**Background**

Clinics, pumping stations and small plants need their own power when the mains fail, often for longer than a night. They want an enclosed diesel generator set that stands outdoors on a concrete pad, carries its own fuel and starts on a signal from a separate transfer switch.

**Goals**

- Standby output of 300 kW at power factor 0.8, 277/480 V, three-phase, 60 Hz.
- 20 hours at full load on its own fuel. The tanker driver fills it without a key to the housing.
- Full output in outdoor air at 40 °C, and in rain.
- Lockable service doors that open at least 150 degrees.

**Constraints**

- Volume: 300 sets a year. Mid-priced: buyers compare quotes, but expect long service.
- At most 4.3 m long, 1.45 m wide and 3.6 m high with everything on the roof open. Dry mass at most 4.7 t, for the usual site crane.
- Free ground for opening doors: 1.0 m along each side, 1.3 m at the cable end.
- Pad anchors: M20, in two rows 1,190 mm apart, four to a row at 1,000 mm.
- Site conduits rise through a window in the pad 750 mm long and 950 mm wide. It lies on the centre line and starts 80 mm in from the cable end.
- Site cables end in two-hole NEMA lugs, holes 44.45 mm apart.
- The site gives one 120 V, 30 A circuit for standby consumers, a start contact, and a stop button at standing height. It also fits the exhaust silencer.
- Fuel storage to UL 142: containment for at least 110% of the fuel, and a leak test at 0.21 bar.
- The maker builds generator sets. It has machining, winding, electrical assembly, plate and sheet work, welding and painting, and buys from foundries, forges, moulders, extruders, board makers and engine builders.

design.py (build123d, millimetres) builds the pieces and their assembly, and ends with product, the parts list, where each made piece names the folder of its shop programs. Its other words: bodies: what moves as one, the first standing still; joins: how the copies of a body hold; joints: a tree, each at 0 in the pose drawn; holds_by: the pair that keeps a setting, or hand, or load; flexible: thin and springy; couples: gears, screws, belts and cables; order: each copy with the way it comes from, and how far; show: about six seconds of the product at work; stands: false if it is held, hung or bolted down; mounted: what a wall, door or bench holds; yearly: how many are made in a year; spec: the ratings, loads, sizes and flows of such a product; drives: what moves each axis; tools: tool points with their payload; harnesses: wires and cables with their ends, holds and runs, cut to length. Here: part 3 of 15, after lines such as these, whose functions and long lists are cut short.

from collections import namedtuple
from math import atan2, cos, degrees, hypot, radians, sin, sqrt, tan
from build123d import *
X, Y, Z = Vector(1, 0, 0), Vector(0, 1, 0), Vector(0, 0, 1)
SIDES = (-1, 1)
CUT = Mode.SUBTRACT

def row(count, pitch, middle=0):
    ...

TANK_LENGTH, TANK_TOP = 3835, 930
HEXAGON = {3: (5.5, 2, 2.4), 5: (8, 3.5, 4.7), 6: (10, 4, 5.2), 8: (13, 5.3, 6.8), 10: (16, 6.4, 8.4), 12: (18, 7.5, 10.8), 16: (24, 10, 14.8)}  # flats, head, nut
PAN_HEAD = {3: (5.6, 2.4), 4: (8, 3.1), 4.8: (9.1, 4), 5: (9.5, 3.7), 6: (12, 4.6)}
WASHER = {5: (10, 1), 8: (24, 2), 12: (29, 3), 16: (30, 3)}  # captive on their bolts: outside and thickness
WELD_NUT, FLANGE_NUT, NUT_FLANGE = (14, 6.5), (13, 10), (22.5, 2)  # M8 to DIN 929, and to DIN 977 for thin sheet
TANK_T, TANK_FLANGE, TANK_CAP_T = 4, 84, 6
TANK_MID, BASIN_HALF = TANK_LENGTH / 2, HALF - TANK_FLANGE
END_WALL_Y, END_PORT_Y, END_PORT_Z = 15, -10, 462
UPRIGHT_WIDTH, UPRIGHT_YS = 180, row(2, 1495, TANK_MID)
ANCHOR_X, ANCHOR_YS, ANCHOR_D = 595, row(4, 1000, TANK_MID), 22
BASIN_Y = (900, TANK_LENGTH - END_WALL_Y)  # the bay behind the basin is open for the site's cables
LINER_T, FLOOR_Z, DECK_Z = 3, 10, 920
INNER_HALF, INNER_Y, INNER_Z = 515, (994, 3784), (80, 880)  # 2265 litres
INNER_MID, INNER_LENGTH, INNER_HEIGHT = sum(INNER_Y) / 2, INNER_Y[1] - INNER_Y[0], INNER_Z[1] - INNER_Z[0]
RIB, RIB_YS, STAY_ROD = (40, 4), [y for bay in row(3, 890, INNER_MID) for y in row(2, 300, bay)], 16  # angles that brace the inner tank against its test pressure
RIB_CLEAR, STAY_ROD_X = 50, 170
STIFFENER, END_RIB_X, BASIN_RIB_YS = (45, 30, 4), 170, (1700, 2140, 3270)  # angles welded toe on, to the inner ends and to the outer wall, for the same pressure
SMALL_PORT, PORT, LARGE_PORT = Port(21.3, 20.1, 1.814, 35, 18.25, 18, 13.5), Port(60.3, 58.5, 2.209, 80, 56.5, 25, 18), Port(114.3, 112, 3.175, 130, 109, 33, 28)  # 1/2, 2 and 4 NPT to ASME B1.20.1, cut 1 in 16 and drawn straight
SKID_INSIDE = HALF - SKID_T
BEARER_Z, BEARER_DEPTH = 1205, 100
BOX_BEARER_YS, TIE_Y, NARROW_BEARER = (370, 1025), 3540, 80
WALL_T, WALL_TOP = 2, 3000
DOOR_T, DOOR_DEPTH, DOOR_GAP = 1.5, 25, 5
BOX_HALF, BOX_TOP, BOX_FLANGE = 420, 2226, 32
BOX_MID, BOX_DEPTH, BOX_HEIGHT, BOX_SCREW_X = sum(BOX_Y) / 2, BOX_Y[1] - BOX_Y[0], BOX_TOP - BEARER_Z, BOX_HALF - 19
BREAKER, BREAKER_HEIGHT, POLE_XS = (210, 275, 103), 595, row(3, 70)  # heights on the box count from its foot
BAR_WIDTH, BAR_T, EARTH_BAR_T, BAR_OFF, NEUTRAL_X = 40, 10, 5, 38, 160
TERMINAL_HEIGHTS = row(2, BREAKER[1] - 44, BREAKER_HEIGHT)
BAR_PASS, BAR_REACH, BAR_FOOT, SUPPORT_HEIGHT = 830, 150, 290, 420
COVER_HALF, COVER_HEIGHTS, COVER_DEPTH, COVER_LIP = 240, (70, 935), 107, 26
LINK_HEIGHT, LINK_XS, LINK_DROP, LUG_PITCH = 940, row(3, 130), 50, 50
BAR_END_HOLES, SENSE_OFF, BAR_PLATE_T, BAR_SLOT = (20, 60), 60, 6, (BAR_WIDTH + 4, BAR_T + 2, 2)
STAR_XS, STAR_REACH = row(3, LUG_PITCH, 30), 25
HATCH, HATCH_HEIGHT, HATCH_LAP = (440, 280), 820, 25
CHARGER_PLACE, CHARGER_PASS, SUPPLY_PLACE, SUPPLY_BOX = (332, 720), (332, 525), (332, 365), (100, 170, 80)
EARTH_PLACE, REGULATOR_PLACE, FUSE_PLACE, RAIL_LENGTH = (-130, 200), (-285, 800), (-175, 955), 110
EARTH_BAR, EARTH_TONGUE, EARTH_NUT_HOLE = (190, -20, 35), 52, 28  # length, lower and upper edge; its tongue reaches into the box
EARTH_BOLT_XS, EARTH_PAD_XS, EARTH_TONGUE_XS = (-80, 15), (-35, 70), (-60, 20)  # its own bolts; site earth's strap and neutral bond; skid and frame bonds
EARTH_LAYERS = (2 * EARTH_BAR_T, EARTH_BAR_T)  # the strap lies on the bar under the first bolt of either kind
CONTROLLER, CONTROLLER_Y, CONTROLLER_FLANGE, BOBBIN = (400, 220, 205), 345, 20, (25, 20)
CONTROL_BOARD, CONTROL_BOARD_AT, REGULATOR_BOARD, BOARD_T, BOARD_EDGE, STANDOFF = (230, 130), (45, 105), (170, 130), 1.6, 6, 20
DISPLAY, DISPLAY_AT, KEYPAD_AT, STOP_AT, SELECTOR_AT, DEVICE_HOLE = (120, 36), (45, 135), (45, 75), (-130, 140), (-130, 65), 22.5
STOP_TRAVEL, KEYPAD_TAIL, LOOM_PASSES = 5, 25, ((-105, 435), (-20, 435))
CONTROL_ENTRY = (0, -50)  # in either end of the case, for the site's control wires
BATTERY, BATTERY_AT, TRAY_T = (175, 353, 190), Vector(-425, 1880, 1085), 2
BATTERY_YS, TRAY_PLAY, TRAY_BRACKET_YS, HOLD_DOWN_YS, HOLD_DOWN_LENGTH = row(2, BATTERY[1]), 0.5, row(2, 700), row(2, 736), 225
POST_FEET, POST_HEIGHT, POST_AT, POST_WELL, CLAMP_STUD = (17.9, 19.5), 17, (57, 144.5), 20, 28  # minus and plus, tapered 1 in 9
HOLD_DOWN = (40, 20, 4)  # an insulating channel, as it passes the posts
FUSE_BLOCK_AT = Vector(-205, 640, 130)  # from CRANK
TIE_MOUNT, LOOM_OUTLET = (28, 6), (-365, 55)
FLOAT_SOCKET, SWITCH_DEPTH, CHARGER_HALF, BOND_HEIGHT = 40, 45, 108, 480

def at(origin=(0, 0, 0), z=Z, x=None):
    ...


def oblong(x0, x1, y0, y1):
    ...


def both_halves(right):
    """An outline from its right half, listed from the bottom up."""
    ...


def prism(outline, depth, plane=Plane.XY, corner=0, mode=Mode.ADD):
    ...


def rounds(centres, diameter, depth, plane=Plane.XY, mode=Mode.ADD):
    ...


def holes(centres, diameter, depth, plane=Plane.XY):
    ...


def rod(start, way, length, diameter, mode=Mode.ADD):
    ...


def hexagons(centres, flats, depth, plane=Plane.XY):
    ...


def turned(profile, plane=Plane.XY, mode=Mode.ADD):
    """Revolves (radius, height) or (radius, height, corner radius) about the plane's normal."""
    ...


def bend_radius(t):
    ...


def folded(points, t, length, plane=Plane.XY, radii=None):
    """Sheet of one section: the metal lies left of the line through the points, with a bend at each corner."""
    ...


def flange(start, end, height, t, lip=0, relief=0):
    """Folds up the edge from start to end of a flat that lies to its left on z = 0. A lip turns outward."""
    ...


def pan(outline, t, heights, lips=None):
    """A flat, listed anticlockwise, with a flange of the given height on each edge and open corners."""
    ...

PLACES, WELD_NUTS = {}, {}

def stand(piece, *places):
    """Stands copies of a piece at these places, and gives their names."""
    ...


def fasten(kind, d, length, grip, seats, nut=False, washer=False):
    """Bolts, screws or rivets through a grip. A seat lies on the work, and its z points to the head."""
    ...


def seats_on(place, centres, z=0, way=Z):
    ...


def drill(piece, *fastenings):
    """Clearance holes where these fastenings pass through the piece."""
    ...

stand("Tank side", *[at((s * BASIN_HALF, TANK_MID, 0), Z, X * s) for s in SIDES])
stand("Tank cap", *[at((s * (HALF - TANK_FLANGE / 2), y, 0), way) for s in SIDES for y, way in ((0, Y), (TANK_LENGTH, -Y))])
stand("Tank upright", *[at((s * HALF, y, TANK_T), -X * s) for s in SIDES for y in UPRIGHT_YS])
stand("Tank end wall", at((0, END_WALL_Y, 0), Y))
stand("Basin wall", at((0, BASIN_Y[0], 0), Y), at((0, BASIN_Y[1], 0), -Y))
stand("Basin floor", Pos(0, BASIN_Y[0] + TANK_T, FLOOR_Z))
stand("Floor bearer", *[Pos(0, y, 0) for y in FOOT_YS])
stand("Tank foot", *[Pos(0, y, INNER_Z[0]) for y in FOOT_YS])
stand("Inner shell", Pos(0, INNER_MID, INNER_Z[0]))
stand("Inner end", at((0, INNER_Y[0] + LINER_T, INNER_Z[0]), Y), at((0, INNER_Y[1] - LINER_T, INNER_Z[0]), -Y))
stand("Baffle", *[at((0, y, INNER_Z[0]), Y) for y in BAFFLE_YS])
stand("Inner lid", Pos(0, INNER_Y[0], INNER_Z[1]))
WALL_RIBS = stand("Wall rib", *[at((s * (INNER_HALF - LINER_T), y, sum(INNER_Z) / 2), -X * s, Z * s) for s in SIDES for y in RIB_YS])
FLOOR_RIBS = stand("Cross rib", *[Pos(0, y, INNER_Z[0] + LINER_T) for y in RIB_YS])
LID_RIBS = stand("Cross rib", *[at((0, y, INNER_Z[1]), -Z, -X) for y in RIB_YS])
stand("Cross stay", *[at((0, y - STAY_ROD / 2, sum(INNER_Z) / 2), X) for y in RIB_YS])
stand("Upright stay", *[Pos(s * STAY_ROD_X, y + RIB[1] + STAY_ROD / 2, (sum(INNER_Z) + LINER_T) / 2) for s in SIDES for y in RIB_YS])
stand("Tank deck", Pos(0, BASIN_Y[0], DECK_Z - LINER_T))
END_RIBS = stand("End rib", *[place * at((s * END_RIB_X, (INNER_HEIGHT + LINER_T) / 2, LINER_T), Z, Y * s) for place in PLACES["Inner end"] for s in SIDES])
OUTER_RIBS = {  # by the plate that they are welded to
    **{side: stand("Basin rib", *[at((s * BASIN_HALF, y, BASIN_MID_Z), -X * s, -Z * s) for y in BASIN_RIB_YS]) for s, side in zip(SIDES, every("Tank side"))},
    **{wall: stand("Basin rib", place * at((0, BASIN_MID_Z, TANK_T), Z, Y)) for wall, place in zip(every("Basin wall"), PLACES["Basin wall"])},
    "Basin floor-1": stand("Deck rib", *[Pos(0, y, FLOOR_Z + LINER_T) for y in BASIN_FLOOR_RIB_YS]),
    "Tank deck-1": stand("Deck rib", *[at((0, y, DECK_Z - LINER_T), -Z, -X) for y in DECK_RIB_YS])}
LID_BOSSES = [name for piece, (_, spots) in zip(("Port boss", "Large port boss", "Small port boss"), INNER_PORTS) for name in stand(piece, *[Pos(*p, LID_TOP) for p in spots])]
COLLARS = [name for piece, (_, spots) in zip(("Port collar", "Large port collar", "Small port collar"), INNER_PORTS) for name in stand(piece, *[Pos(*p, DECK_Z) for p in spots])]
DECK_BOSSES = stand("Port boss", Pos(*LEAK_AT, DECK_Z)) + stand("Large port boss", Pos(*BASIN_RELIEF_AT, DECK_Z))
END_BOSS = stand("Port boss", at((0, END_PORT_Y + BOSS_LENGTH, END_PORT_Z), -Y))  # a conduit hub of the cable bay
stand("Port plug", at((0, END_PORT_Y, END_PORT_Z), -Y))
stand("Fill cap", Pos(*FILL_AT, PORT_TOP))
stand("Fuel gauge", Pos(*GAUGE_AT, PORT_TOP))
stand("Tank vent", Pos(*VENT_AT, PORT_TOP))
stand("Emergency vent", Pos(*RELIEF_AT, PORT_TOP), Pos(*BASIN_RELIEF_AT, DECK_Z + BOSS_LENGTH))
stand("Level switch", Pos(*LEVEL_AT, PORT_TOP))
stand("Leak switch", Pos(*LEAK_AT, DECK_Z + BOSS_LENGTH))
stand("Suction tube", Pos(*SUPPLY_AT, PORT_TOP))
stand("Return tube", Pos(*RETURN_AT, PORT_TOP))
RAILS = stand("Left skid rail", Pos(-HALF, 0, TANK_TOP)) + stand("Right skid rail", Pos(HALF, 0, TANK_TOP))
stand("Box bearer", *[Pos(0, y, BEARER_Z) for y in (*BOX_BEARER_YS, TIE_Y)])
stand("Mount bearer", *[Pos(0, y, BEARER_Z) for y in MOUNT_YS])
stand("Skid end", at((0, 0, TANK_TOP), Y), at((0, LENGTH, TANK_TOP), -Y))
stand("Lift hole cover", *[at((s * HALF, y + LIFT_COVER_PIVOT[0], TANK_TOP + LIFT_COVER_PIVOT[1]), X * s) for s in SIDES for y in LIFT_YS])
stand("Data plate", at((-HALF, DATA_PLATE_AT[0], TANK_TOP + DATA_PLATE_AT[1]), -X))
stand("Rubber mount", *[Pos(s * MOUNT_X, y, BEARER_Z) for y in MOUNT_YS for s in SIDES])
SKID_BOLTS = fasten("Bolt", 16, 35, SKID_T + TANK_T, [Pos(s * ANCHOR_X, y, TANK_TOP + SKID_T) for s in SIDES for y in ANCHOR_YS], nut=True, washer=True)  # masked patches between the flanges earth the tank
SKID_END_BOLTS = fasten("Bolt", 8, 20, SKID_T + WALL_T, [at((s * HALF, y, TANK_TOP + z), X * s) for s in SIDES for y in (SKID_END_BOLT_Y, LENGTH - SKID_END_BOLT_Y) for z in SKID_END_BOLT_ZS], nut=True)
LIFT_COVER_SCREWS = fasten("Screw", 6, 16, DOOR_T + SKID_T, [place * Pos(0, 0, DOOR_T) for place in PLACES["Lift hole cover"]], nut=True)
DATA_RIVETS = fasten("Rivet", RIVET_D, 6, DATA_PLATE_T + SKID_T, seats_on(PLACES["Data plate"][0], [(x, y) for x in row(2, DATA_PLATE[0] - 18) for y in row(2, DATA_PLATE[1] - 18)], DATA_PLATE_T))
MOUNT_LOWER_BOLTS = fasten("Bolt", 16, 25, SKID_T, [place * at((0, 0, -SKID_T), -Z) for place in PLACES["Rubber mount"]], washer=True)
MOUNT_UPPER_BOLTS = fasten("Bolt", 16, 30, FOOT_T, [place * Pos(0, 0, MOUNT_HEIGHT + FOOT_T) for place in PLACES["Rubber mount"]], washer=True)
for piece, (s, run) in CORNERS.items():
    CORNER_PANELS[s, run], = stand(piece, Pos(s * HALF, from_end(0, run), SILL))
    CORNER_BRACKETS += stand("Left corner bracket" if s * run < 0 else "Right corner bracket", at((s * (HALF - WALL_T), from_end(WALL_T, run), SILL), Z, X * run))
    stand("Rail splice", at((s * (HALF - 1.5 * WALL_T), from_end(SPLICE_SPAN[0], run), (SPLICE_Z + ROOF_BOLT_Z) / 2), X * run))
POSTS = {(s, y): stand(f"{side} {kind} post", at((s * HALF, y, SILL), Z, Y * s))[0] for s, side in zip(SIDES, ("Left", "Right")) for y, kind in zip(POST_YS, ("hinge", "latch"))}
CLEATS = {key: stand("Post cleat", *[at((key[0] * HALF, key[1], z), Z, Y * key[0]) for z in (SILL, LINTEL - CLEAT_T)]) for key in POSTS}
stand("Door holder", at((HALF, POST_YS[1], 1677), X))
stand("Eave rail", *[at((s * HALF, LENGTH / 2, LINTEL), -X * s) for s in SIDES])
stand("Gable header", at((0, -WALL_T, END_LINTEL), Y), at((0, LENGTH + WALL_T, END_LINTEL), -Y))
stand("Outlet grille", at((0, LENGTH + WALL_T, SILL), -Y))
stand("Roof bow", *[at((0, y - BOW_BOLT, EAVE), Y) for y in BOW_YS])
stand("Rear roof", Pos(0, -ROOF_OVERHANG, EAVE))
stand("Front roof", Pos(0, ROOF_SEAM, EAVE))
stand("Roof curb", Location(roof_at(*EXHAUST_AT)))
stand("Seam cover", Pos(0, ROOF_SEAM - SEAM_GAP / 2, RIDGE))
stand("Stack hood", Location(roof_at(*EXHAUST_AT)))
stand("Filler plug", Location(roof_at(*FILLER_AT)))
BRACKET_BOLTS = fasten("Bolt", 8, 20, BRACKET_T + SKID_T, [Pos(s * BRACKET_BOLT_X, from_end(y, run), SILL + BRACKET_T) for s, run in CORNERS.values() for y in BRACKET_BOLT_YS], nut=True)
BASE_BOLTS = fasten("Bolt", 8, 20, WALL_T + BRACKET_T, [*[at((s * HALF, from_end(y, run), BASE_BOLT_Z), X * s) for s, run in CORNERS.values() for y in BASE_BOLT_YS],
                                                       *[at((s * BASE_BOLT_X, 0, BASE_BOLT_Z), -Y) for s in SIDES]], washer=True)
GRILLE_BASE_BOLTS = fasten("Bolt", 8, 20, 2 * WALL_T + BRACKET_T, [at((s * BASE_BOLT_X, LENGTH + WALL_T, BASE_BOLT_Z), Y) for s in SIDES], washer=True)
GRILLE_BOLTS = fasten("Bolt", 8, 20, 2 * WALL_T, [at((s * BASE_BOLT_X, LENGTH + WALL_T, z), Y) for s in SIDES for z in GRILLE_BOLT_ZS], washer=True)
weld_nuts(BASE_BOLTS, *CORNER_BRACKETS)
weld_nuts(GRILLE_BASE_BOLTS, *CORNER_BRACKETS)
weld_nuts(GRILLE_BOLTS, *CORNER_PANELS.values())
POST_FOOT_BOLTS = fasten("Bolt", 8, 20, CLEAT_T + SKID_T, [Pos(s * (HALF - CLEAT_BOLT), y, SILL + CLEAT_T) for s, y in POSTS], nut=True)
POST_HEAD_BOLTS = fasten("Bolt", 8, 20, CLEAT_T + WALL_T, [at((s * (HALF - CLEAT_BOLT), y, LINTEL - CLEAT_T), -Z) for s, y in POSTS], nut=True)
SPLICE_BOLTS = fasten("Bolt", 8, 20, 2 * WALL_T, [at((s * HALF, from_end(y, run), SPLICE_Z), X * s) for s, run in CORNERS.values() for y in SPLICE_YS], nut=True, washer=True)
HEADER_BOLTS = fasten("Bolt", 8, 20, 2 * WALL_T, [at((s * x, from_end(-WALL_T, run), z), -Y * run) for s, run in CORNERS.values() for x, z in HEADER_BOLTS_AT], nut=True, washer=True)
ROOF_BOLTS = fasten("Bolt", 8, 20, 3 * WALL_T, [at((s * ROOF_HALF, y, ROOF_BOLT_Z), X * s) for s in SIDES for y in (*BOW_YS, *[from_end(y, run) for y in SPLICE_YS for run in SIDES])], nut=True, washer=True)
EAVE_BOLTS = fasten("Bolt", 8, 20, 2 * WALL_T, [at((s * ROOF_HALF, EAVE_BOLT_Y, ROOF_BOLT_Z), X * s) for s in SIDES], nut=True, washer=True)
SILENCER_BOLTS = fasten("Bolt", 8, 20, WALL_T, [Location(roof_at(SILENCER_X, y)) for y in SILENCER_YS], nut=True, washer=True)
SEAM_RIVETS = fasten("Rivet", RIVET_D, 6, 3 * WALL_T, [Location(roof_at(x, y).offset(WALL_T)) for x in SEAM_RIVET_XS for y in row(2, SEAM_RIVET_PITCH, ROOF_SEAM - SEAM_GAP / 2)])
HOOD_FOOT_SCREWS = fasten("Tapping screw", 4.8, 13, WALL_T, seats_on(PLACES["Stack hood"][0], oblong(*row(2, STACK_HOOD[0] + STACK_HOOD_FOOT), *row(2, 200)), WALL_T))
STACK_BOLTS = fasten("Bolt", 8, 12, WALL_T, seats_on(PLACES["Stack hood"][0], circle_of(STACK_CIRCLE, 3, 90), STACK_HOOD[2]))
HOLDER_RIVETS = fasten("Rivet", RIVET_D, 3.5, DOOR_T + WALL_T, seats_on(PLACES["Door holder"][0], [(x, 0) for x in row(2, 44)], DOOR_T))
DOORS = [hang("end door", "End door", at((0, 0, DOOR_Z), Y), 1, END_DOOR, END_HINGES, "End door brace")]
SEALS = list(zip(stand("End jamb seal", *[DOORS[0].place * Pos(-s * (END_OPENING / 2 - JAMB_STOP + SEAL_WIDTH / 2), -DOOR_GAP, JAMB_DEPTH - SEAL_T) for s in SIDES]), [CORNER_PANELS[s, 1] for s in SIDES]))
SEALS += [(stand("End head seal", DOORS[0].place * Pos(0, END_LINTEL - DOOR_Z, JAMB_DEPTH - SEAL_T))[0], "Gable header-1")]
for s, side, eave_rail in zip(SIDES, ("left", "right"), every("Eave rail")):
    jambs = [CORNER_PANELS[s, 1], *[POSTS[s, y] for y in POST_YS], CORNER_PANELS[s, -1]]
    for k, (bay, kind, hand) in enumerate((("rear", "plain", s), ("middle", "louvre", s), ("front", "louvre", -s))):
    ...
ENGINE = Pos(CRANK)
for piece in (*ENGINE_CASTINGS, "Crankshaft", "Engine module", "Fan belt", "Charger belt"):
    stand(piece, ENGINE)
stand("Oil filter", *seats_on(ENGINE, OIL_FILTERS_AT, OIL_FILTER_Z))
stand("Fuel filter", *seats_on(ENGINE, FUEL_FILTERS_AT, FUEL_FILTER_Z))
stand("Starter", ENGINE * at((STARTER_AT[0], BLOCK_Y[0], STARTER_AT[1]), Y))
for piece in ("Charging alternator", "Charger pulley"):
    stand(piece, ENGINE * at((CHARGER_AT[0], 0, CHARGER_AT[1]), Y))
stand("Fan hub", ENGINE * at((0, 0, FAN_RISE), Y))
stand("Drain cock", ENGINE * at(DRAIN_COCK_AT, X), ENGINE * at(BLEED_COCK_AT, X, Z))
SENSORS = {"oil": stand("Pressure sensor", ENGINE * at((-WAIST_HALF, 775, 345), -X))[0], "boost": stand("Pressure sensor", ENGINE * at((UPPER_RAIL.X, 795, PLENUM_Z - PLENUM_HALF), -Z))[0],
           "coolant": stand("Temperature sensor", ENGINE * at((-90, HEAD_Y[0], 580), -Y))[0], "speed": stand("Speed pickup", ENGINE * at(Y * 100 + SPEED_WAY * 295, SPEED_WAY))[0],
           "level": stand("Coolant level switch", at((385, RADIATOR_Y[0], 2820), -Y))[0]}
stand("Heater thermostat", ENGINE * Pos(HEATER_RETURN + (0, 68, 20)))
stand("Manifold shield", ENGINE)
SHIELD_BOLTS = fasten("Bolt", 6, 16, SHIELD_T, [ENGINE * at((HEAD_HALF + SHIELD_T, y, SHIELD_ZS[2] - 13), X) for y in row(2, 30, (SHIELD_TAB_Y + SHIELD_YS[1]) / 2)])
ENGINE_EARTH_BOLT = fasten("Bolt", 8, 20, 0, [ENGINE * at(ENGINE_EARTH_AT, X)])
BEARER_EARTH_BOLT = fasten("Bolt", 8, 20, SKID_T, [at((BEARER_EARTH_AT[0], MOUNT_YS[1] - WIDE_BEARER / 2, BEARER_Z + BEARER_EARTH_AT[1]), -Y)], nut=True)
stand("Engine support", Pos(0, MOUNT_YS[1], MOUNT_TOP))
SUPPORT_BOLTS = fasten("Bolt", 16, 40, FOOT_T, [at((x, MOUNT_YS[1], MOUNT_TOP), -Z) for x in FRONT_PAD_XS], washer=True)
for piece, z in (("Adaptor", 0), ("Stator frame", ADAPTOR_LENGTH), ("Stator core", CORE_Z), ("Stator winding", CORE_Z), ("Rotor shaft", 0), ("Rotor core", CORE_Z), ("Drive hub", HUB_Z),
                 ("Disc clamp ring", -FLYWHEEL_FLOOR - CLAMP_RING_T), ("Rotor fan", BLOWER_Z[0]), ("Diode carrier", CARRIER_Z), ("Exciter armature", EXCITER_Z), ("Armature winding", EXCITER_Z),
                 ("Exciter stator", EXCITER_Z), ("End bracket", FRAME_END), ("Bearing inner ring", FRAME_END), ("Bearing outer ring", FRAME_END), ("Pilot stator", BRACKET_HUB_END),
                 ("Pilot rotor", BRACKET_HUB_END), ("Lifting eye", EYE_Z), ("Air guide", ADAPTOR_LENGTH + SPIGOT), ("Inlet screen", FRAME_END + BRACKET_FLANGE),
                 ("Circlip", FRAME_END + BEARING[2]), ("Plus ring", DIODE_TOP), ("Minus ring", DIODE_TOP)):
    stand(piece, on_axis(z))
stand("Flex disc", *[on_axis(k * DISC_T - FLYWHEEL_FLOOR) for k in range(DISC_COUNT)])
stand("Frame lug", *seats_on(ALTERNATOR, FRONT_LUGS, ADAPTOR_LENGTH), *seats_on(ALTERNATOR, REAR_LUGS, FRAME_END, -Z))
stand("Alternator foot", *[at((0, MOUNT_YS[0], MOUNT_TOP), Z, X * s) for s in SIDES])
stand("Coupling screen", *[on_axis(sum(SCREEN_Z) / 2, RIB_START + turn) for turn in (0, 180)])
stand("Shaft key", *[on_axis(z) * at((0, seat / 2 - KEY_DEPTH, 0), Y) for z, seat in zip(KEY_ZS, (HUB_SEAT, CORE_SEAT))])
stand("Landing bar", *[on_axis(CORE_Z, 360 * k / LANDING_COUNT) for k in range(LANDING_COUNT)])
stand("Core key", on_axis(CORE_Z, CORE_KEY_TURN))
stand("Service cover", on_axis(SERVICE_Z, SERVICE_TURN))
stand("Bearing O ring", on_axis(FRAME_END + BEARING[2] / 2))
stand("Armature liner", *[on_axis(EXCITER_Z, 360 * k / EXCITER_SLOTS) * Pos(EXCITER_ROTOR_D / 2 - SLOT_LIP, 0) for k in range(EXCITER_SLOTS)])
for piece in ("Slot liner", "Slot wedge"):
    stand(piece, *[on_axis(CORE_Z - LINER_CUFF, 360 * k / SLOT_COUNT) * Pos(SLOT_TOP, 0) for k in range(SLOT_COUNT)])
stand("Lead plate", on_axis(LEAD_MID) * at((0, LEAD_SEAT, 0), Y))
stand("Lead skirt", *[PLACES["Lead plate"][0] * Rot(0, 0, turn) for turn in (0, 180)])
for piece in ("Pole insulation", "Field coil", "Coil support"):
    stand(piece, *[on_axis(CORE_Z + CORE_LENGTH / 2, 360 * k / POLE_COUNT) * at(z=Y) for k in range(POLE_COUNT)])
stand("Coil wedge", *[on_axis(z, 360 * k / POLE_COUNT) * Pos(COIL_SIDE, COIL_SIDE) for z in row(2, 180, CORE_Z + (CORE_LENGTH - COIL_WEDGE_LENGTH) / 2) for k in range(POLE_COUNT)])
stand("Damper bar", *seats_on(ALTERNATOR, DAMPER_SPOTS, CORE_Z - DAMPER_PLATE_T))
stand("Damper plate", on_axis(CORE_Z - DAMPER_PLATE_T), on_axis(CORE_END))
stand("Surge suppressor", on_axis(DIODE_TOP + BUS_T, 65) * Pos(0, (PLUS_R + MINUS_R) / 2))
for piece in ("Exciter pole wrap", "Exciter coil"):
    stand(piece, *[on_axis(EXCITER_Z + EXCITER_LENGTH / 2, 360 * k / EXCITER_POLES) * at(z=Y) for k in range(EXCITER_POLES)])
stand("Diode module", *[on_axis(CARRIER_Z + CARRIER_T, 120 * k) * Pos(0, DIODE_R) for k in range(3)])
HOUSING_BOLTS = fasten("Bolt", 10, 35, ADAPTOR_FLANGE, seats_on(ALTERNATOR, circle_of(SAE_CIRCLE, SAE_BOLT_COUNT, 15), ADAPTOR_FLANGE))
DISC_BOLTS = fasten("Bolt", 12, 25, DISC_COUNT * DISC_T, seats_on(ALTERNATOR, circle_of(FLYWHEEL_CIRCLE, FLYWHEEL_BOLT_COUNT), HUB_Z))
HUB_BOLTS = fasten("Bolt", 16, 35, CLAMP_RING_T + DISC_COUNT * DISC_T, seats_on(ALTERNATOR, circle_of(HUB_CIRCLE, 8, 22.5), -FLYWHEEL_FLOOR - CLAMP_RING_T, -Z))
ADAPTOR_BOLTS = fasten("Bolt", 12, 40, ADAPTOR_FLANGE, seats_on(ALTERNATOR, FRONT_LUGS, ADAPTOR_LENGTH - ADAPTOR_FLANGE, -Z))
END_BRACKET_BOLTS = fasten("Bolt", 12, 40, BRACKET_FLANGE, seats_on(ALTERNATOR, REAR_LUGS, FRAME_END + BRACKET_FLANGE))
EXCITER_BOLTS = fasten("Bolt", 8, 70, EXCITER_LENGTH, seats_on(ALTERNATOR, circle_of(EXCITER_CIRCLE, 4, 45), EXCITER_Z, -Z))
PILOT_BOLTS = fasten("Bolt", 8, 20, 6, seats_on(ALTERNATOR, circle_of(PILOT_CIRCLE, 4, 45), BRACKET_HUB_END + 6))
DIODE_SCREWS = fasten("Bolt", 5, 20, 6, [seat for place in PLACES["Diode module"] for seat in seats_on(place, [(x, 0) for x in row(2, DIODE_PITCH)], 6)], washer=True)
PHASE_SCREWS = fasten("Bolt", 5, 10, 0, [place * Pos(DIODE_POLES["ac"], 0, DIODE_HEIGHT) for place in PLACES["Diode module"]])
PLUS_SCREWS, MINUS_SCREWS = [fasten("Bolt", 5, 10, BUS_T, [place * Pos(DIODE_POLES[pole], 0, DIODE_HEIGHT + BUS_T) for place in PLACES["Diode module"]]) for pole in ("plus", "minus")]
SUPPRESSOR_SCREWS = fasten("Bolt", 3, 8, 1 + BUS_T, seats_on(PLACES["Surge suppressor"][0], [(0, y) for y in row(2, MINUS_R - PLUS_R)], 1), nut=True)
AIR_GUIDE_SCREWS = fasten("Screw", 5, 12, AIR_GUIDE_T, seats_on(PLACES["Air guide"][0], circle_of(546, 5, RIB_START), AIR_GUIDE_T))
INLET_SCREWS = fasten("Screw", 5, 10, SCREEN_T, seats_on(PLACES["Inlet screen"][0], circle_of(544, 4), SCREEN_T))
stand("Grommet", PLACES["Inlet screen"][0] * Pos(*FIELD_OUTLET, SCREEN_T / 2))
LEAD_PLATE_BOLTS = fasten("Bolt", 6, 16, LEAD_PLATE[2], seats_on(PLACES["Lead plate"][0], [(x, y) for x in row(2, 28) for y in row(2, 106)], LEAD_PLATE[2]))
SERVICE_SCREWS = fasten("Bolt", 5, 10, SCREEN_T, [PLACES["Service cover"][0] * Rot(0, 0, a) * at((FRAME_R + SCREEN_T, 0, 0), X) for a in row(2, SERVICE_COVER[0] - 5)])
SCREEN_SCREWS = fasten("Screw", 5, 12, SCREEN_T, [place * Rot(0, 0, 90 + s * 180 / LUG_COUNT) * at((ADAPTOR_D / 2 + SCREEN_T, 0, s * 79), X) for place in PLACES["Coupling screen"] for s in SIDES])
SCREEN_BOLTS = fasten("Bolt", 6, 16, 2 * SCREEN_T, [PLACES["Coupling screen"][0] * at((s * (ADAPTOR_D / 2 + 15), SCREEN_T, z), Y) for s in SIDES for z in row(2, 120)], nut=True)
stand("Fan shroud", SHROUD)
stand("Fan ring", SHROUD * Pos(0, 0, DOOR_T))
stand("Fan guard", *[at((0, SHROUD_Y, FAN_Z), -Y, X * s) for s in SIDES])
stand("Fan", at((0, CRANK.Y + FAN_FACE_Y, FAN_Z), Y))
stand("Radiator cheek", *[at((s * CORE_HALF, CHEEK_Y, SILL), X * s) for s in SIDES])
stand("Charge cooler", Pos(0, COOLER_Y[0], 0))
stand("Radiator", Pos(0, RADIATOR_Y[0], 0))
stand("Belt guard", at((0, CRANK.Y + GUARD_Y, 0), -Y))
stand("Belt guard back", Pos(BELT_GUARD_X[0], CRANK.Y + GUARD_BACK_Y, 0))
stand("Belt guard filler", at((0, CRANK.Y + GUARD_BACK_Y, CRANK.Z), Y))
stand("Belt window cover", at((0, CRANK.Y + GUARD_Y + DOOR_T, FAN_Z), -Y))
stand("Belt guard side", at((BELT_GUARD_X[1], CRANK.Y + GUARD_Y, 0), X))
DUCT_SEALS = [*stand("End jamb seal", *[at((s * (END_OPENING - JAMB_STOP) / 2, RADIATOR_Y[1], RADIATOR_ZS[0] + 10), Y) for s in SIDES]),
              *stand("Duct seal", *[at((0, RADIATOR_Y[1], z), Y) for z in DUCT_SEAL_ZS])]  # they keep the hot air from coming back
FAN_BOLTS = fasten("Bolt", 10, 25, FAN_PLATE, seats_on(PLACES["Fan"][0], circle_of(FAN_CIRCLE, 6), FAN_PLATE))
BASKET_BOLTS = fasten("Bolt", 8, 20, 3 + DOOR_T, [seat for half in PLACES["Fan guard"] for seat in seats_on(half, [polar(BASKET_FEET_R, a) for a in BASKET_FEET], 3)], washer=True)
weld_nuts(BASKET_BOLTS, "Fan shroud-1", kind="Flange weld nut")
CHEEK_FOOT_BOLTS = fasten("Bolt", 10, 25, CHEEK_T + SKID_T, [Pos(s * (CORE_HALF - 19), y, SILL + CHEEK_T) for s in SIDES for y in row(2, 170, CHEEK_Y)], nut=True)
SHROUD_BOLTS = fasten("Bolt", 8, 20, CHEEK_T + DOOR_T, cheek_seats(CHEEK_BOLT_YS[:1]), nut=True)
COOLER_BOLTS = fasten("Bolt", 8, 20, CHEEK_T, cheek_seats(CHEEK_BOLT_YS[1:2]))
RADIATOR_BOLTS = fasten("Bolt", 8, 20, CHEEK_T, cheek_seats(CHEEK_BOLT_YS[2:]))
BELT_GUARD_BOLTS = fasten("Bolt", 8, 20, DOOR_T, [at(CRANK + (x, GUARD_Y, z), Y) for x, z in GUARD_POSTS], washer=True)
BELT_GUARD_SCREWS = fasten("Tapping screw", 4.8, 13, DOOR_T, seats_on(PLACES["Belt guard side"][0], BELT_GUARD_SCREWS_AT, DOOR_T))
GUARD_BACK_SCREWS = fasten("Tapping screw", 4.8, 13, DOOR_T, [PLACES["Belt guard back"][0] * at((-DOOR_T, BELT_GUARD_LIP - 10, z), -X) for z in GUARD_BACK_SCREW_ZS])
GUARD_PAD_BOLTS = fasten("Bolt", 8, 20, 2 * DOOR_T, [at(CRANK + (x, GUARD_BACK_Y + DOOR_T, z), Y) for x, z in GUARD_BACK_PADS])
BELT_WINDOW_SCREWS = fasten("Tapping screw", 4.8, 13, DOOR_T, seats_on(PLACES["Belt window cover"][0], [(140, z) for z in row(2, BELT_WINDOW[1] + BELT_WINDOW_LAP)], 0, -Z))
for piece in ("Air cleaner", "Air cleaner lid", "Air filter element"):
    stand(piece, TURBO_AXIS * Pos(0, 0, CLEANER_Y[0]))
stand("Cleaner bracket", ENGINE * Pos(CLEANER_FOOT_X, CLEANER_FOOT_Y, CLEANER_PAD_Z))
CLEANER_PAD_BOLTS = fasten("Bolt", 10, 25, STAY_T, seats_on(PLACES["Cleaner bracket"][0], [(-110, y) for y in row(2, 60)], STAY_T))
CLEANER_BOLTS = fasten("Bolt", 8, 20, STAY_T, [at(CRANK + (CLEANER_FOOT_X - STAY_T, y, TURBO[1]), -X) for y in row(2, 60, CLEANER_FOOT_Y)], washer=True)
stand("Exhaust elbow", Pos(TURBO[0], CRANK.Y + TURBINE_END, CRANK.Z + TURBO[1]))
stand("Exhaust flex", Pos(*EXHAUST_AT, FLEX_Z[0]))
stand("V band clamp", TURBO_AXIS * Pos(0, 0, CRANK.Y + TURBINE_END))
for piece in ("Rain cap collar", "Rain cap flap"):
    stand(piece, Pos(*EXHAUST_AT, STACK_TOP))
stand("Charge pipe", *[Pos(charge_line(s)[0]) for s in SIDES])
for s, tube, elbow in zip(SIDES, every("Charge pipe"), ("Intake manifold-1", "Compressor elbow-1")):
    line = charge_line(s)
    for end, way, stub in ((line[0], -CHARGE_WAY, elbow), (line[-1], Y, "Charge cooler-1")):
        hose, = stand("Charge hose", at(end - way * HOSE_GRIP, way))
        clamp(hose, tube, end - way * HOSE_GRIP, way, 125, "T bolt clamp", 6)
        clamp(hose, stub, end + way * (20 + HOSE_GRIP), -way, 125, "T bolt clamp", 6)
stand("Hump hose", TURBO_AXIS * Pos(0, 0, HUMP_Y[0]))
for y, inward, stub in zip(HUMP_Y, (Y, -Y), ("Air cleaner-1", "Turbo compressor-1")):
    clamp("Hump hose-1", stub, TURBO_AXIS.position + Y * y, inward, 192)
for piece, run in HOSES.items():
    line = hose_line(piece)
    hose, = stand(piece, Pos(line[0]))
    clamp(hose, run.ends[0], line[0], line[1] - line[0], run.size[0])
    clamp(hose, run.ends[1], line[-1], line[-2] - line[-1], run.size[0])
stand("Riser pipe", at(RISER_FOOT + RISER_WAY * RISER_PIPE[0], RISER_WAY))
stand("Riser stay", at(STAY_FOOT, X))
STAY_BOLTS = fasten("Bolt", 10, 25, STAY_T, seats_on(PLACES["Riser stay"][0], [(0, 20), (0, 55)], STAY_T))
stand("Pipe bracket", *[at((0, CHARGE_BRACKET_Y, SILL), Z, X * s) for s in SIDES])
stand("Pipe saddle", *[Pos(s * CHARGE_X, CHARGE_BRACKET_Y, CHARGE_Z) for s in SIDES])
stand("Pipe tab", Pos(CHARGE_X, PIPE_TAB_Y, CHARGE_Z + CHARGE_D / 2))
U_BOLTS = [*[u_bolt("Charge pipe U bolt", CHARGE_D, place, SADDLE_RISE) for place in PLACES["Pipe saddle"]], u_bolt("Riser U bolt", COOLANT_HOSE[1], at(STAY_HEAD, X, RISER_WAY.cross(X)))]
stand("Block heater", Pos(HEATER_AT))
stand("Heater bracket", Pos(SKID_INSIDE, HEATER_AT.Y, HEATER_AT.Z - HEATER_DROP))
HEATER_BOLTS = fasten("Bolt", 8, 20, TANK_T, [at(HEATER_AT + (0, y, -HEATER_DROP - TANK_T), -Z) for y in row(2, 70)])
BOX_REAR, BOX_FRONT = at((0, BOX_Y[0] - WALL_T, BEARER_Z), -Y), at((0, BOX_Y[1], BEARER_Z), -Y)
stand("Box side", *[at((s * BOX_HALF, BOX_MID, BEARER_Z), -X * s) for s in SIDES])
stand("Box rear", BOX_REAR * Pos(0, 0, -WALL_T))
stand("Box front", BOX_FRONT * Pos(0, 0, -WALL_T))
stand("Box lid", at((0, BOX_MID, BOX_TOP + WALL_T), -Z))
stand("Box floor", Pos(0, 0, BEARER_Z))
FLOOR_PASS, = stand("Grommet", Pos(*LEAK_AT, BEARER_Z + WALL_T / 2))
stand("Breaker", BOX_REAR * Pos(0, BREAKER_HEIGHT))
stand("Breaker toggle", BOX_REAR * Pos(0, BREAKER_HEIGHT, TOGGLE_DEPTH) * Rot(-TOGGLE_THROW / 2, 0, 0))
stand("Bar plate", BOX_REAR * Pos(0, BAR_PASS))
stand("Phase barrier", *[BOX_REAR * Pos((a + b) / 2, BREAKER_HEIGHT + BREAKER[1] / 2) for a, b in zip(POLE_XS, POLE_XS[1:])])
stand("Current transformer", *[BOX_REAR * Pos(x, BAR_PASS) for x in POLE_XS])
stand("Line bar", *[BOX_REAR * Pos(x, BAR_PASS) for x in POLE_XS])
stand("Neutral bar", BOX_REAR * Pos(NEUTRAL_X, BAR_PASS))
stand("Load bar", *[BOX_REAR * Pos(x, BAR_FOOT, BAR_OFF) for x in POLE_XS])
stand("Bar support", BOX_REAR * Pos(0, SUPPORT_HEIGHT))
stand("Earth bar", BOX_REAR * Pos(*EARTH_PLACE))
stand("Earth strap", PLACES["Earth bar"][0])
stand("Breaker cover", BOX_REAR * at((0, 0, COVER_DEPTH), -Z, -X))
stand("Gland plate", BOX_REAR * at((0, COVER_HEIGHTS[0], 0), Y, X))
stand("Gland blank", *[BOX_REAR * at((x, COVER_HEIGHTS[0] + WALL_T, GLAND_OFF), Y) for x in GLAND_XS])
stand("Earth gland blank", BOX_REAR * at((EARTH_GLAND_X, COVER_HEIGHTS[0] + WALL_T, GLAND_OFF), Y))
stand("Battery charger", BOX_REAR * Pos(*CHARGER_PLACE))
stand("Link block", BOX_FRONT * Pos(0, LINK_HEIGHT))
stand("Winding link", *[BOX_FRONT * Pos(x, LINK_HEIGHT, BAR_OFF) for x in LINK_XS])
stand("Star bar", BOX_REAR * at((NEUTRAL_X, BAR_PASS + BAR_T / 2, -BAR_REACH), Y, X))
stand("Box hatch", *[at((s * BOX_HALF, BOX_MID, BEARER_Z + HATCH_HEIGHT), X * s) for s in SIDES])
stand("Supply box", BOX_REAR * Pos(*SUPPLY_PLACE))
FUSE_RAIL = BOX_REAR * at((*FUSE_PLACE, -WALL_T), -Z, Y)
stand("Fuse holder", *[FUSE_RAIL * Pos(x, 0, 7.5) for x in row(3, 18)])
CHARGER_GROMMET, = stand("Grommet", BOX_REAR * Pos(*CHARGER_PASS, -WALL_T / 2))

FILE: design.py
LOOM_GROMMET, = stand("Grommet", BOX_FRONT * Pos(*LOOM_OUTLET, -WALL_T / 2))
BOX_FOOT_BOLTS = fasten("Bolt", 8, 20, WALL_T + TANK_T, [Pos(s * BOX_SCREW_X, y, BEARER_Z + WALL_T) for s in SIDES for y in BOX_BEARER_YS], nut=True)
BOX_SCREW_SPOTS = [(s * BOX_SCREW_X, h) for s in SIDES for h in row(3, 440, BOX_HEIGHT / 2)]
BOX_REAR_SCREWS = fasten("Tapping screw", 4.8, 13, WALL_T, seats_on(BOX_REAR, BOX_SCREW_SPOTS))
BOX_FRONT_SCREWS = fasten("Tapping screw", 4.8, 13, WALL_T, seats_on(BOX_FRONT, BOX_SCREW_SPOTS, -WALL_T, -Z))
BOX_LID_SCREWS = fasten("Tapping screw", 4.8, 13, WALL_T, [Pos(s * BOX_SCREW_X, y, BOX_TOP + WALL_T) for s in SIDES for y in row(2, 600, BOX_MID)])
BREAKER_BOLTS = fasten("Bolt", 6, 16, WALL_T, seats_on(BOX_REAR, [(x, h) for x in row(2, 70) for h in row(2, 170, BREAKER_HEIGHT)], -WALL_T, -Z))
BAR_PLATE_SCREWS = fasten("Tapping screw", 4.8, 16, BAR_PLATE_T, seats_on(BOX_REAR, [(x, h) for x in (-125, 210) for h in row(2, 120, BAR_PASS)], BAR_PLATE_T))
TRANSFORMER_SCREWS = fasten("Screw", 5, 16, BAR_PLATE_T, seats_on(BOX_REAR, [(x, h) for x in POLE_XS for h in row(2, 64, BAR_PASS)], BAR_PLATE_T))
TERMINAL_BOLTS = fasten("Bolt", 12, 30, BAR_T, seats_on(BOX_REAR, [(x, h) for x in POLE_XS for h in TERMINAL_HEIGHTS], BAR_OFF + BAR_T), washer=True)
BAR_BOLTS = fasten("Bolt", 8, 25, BAR_T, seats_on(BOX_REAR, [(x, SUPPORT_HEIGHT) for x in (*POLE_XS, NEUTRAL_X)], BAR_OFF + BAR_T))
BAR_SUPPORT_BOLTS = fasten("Bolt", 8, 20, WALL_T, seats_on(BOX_REAR, [(x, SUPPORT_HEIGHT) for x in (-120, 115, 205)], -WALL_T, -Z))
EARTH_BOLTS = [fasten("Bolt", 8, 20, t + WALL_T, seats_on(PLACES["Earth bar"][0], [(x, 0)], t), nut=True) for x, t in zip(EARTH_BOLT_XS, EARTH_LAYERS)]  # on a masked patch of the panel
EARTH_PAD_BOLTS = [fasten("Bolt", 12, 30, t, seats_on(PLACES["Earth bar"][0], [(x, 0)], t), nut=True, washer=True) for x, t in zip(EARTH_PAD_XS, EARTH_LAYERS)]
EARTH_TONGUE_BOLTS = fasten("Bolt", 12, 30, EARTH_BAR_T, [PLACES["Earth bar"][0] * at((x, EARTH_BAR[2], 18 - EARTH_TONGUE), Y) for x in EARTH_TONGUE_XS], nut=True, washer=True)
LINK_BLOCK_BOLTS = fasten("Bolt", 8, 20, WALL_T, seats_on(BOX_FRONT, [(x, LINK_HEIGHT) for x in row(2, 390)], -WALL_T, -Z))
LINK_BOLTS = fasten("Bolt", 8, 25, BAR_T, [seat for place in PLACES["Winding link"] for seat in seats_on(place, [(x, 0) for x in row(2, LUG_PITCH)], BAR_T)])
LUG_BOLTS = fasten("Bolt", 12, 35, BAR_T, [*[seat for place in PLACES["Winding link"] for seat in seats_on(place, [(x, -LINK_DROP) for x in row(2, LUG_PITCH)], BAR_T)],
                                          *[place * at((0, BAR_T / 2, BAR_END_HOLES[0] - BAR_REACH), Y) for place in PLACES["Line bar"]],
                                          *seats_on(PLACES["Star bar"][0], [(x, STAR_REACH) for x in STAR_XS], BAR_T)], nut=True, washer=True)
STAR_BOLTS = fasten("Bolt", 12, 40, 2 * BAR_T, seats_on(PLACES["Star bar"][0], [(0, -y) for y in BAR_END_HOLES], BAR_T), nut=True, washer=True)
SENSE_SCREWS = fasten("Screw", 5, 8, 0, [place * at((0, BAR_T / 2, -SENSE_OFF), Y) for place in PLACES["Line bar"] + PLACES["Neutral bar"]])
SKID_EARTH_BOLT = fasten("Bolt", 8, 20, TANK_T, [Pos(EARTH_PLACE[0] + EARTH_TONGUE_XS[0], BOX_BEARER_YS[0], BEARER_Z)], nut=True)  # on a masked patch of the bearer
NEUTRAL_BOND_BOLT = fasten("Bolt", 8, 25, BAR_T, seats_on(BOX_REAR, [(NEUTRAL_X, BOND_HEIGHT)], BAR_OFF + BAR_T), nut=True)
HATCH_SCREWS = fasten("Tapping screw", 4.8, 13, DOOR_T, [seat for place in PLACES["Box hatch"] for seat in seats_on(place, oblong(*[d for size in HATCH for d in row(2, size + HATCH_LAP)]), DOOR_T)])
SUPPLY_SCREWS = fasten("Tapping screw", 4.8, 13, 2, seats_on(PLACES["Supply box"][0], [(s * 38, s * (SUPPLY_BOX[1] / 2 + 10)) for s in SIDES], 2))
COVER_SCREWS = fasten("Tapping screw", 4.8, 13, DOOR_T, seats_on(BOX_REAR, [(s * (COVER_HALF + 14), h) for s in SIDES for h in row(3, 320, 420)], DOOR_T))
GLAND_SCREWS = fasten("Tapping screw", 4.8, 13, WALL_T, seats_on(BOX_REAR, [(x, COVER_HEIGHTS[0] + 22) for x in row(3, 200)], WALL_T))
CHARGER_SCREWS = fasten("Tapping screw", 4.8, 13, 2, seats_on(PLACES["Battery charger"][0], [(x, h) for x in row(2, 70) for h in row(2, 236)], 2))


def board_holes(size):
    return [(x, y) for x in row(3, size[0] / 2 - BOARD_EDGE) for y in row(2, size[1] - 2 * BOARD_EDGE)]


def mount_board(piece, size, face):
    """A board on six clinch standoffs, whose feet are flush with the sheet's outer face."""
    stand(piece, face * Pos(0, 0, STANDOFF))
    return stand(f"Standoff M3x{STANDOFF}", *seats_on(face, board_holes(size))), fasten("Screw", 3, 8, BOARD_T, seats_on(face, board_holes(size), STANDOFF + BOARD_T))


REGULATOR_STANDOFFS, REGULATOR_SCREWS = mount_board("Regulator board", REGULATOR_BOARD, BOX_REAR * at(REGULATOR_PLACE, -Z, -X))

# ---- Controller. Its face looks at the end door, and the face's z points inward.
CONTROLLER_Z = BOX_TOP + WALL_T + BOBBIN[1]
FACE = at((0, CONTROLLER_Y, CONTROLLER_Z), Y)
CONTROLLER_MID = Vector(0, CONTROLLER_Y + CONTROLLER[1] / 2, CONTROLLER_Z + CONTROLLER[2] / 2)
stand("Controller face", FACE)
stand("Controller hood", at(CONTROLLER_MID + (0, CONTROLLER[1] / 2, CONTROLLER[2] / 2), -Y, -X))
stand("Controller end", *[at(CONTROLLER_MID + X * (s * CONTROLLER[0] / 2), -X * s) for s in SIDES])
stand("Rubber bobbin", *[Pos(x, y, BOX_TOP + WALL_T) for x in row(2, 300) for y in row(2, 110, CONTROLLER_MID.Y + 25)])
CONTROL_STANDOFFS, CONTROL_SCREWS = mount_board("Control board", CONTROL_BOARD, FACE * Pos(*CONTROL_BOARD_AT))
for piece, spot in (("Display", DISPLAY_AT), ("Keypad", KEYPAD_AT), ("Stop switch", STOP_AT), ("Stop button", STOP_AT), ("Mode switch", SELECTOR_AT), ("Mode knob", SELECTOR_AT)):
    stand(piece, FACE * Pos(*spot))
stand("Switch nut", *[FACE * Pos(*spot, DOOR_T) for spot in (STOP_AT, SELECTOR_AT)])
RAIL = Pos(60, CONTROLLER_MID.Y + 55, CONTROLLER_Z + DOOR_T)
stand("Terminal rail", RAIL, FUSE_RAIL)
stand("Terminal strip", RAIL * Pos(0, 0, 7.5))
RAIL_SCREWS, FUSE_RAIL_SCREWS = [fasten("Tapping screw", 4.8, 13, 1, seats_on(rail, [(x, 0) for x in row(2, RAIL_LENGTH - 20)], 1)) for rail in (RAIL, FUSE_RAIL)]
FLOOR_GROMMETS, LID_GROMMETS = [stand("Grommet", *[Pos(x, y, z) for x, y in LOOM_PASSES]) for z in (CONTROLLER_Z + DOOR_T / 2, BOX_TOP + WALL_T / 2)]
END_GROMMETS = stand("Grommet", *[place * Pos(*CONTROL_ENTRY, DOOR_T / 2) for place in PLACES["Controller end"]])
BOBBIN_LOWER_SCREWS = fasten("Screw", 6, 8, WALL_T, [place * at((0, 0, -WALL_T), -Z) for place in PLACES["Rubber bobbin"]])
BOBBIN_UPPER_SCREWS = fasten("Screw", 6, 8, DOOR_T, [place * Pos(0, 0, BOBBIN[1] + DOOR_T) for place in PLACES["Rubber bobbin"]])


def case_seats(way):
    xs, (_, depth, height) = row(2, CONTROLLER[0] - 24), CONTROLLER
    return [*[at(CONTROLLER_MID + (x, way * depth / 2, z), Y * way) for x in xs for z in row(2, 140)], *[at(CONTROLLER_MID + (x, 0, way * height / 2), Z * way) for x in xs]]


FACE_SCREWS, HOOD_SCREWS = [fasten("Tapping screw", 4.8, 13, DOOR_T, case_seats(way)) for way in SIDES]

# ---- Batteries
stand("Battery tray", Pos(BATTERY_AT))
stand("Battery bracket", *[Pos(-SKID_INSIDE, BATTERY_AT.Y + y, BATTERY_AT.Z) for y in TRAY_BRACKET_YS])
stand("Battery", *[Pos(BATTERY_AT + (0, y, TRAY_T)) for y in BATTERY_YS])
for s, piece in zip(SIDES, ("Minus post clamp", "Plus post clamp")):
    stand(piece, *[place * Pos(POST_AT[0], -s * POST_AT[1], BATTERY[2] - POST_WELL) for place in PLACES["Battery"]])
stand("Post boot", *PLACES["Plus post clamp"])
stand("Fuse block", ENGINE * at(FUSE_BLOCK_AT, -X))
FUSE_BLOCK_BOLTS = fasten("Bolt", 6, 16, 4, seats_on(PLACES["Fuse block"][0], [(x, 0) for x in row(2, 100)], 4))
stand("Battery clamp", Pos(BATTERY_AT + Z * (TRAY_T + BATTERY[2])))
HOLD_DOWN_SPOTS = [(0, y) for y in HOLD_DOWN_YS]
HOLD_DOWN_RODS = stand(f"Threaded rod M8x{HOLD_DOWN_LENGTH}", *seats_on(Pos(BATTERY_AT), HOLD_DOWN_SPOTS, HOLD_DOWN_LENGTH - 15))
ROD_LOCK_NUTS = stand("Nut M8", *seats_on(Pos(BATTERY_AT), HOLD_DOWN_SPOTS), *seats_on(Pos(BATTERY_AT), HOLD_DOWN_SPOTS, -TANK_T, -Z))
HOLD_DOWN_NUTS = stand("Nut M8", *seats_on(PLACES["Battery clamp"][0], HOLD_DOWN_SPOTS, HOLD_DOWN[2]))


# ======== Standard parts


def make_bolt(d, length):
    with BuildPart() as bolt:
        hexagons([(0, 0)], *HEXAGON[d][:2])
        rod((0, 0, 0), -Z, length, d)
    return bolt.part


def make_nut(d):
    with BuildPart() as nut:
        hexagons([(0, 0)], HEXAGON[d][0], HEXAGON[d][2])
        Hole(d / 2)
    return nut.part


def make_washer_bolt(d, length):
    outside, thickness = WASHER[d]
    with BuildPart() as bolt:
        rod((0, 0, 0), Z, thickness, outside)
        hexagons([(0, 0)], *HEXAGON[d][:2], Plane.XY.offset(thickness))
        rod((0, 0, 0), -Z, length - thickness, d)
    return bolt.part


def make_weld_nut(d):
    with BuildPart() as nut:
        hexagons([(0, 0)], *WELD_NUT)
        Hole(d / 2)
    return nut.part


def make_flange_weld_nut(d):
    with BuildPart() as nut:
        hexagons([(0, 0)], *FLANGE_NUT)
        rounds([(0, 0)], *NUT_FLANGE)
        Hole(d / 2)
    return nut.part


def make_screw(d, length):
    head, height = PAN_HEAD[d]
    with BuildPart() as screw:
        turned([(0, -length), (d / 2, -length), (d / 2, 0), (head / 2, 0), (head / 2, height / 2), (0.3 * head, height), (0, height)])
    return screw.part


def make_threaded_rod(d, length):
    with BuildPart() as stud:
        rod((0, 0, 0), -Z, length, d)
    return stud.part


def make_rivet(d, grip):
    with BuildPart() as rivet:
        turned([(0, -grip - 2.4), (1.5, -grip - 2.4), (3.5, -grip), (d / 2, -grip), (d / 2, 0), (3.5, 0), (1.5, 2.4), (0, 2.4)])
    return rivet.part


# ======== Tank


def make_tank_side():
    length = TANK_LENGTH - 2 * TANK_CAP_T
    with BuildPart() as side:
        folded([(TANK_FLANGE, TANK_TOP), (0, TANK_TOP), (0, 0), (TANK_FLANGE, 0)], TANK_T, length, Plane.XZ.offset(-length / 2))
        holes([(ANCHOR_X - BASIN_HALF, y - TANK_MID) for y in ANCHOR_YS], ANCHOR_D, TANK_T)
        drill("Tank side", SKID_BOLTS)
    return side.part


def make_tank_cap():
    with BuildPart() as cap:
        prism(oblong(-TANK_FLANGE / 2, TANK_FLANGE / 2, 0, TANK_TOP), TANK_CAP_T)
    return cap.part


def make_tank_upright():
    half, depth, height, clip = UPRIGHT_WIDTH / 2, TANK_FLANGE - TANK_T, TANK_TOP - 2 * TANK_T, 10
    across = Plane((half, 0, 0), Z, -X)
    with BuildPart() as upright:
        pan(oblong(-half, half, 0, height), TANK_T, (0, depth, 0, depth))
        prism([(depth - clip, 0), (depth, 0), (depth, clip)], UPRIGHT_WIDTH, across, mode=CUT)
        prism([(depth - clip, height), (depth, height - clip), (depth, height)], UPRIGHT_WIDTH, across, mode=CUT)
        holes([(depth / 2, height - 140)], 32, UPRIGHT_WIDTH, across)  # for a lifting pin
    return upright.part


def make_tank_end_wall():
    with BuildPart() as wall:
        prism(oblong(-BASIN_HALF, BASIN_HALF, 0, TANK_TOP), TANK_T)
        holes([(0, END_PORT_Z)], PORT.outside + 0.2, TANK_T)
    return wall.part


def make_basin_wall():
    with BuildPart() as wall:
        prism(oblong(-BASIN_HALF, BASIN_HALF, 0, DECK_Z - LINER_T), TANK_T)
    return wall.part


def make_basin_floor():
    with BuildPart() as floor:
        prism(oblong(-BASIN_HALF, BASIN_HALF, 0, BASIN_Y[1] - BASIN_Y[0] - 2 * TANK_T), LINER_T)
    return floor.part


def make_floor_bearer():
    with BuildPart() as bearer:
        prism(oblong(-BASIN_HALF, BASIN_HALF, -25, 25), FLOOR_Z)
    return bearer.part


def inverted_channel(width, depth, t, length):
    folded([(width / 2, -depth), (width / 2, 0), (-width / 2, 0), (-width / 2, -depth)], t, length, Plane.YZ.offset(-length / 2))


def make_tank_foot():
    with BuildPart() as foot:
        inverted_channel(110, INNER_Z[0] - FLOOR_Z - LINER_T, LINER_T, 2 * INNER_HALF - 30)
    return foot.part


def make_inner_shell():
    with BuildPart() as shell:
        pan(oblong(-INNER_HALF, INNER_HALF, -INNER_LENGTH / 2, INNER_LENGTH / 2), LINER_T, (0, INNER_HEIGHT, 0, INNER_HEIGHT))
    return shell.part


def make_inner_end():
    half = INNER_HALF - LINER_T
    with BuildPart() as end:
        prism(oblong(-half, half, LINER_T, INNER_HEIGHT), LINER_T)
        fillet(end.edges().filter_by(Axis.Z).group_by(Axis.Y)[0], bend_radius(LINER_T))
    return end.part


def make_baffle():
    half, clip = INNER_HALF - LINER_T, 80  # fuel and air pass the clipped corners
    with BuildPart() as baffle:
        prism(both_halves([(half - clip, LINER_T), (half, LINER_T + clip), (half, INNER_HEIGHT - clip), (half - clip, INNER_HEIGHT)]), LINER_T)
        flange((half - clip, INNER_HEIGHT), (clip - half, INNER_HEIGHT), RIB[0], LINER_T, relief=3 * LINER_T)  # takes the lid's plug welds
        holes([(x, INNER_HEIGHT / 2) for x in row(2, 480)], 320, LINER_T)
    return baffle.part


def make_wall_rib(length=INNER_HEIGHT - 2 * RIB_CLEAR):
    leg, t = RIB
    with BuildPart() as rib:
        prism([(0, 0), (leg, 0), (leg, t), (t, t), (t, leg), (0, leg)], length, Plane.YZ.offset(-length / 2))
    return rib.part


def make_cross_rib():
    return make_wall_rib(2 * INNER_HALF - 30)


def stiffener(length):
    """An angle that stands on the toe of its short leg."""
    width, height, t = STIFFENER
    with BuildPart() as rib:
        prism([(0, 0), (t, 0), (t, height - t), (width, height - t), (width, height), (0, height)], length, Plane.YZ.offset(-length / 2))
    return rib.part


def make_end_rib():
    return stiffener(INNER_HEIGHT - LINER_T)


def make_basin_rib():  # the deck lies on its upper end
    return stiffener(DECK_Z - FLOOR_Z - 2 * LINER_T)


def make_deck_rib():  # a leak runs past its ends
    return stiffener(2 * BASIN_HALF - 30)


def make_cross_stay(length=2 * INNER_HALF - 20):
    with BuildPart() as stay:
        Cylinder(STAY_ROD / 2, length)
    return stay.part


def make_upright_stay():
    return make_cross_stay(INNER_HEIGHT - 20)
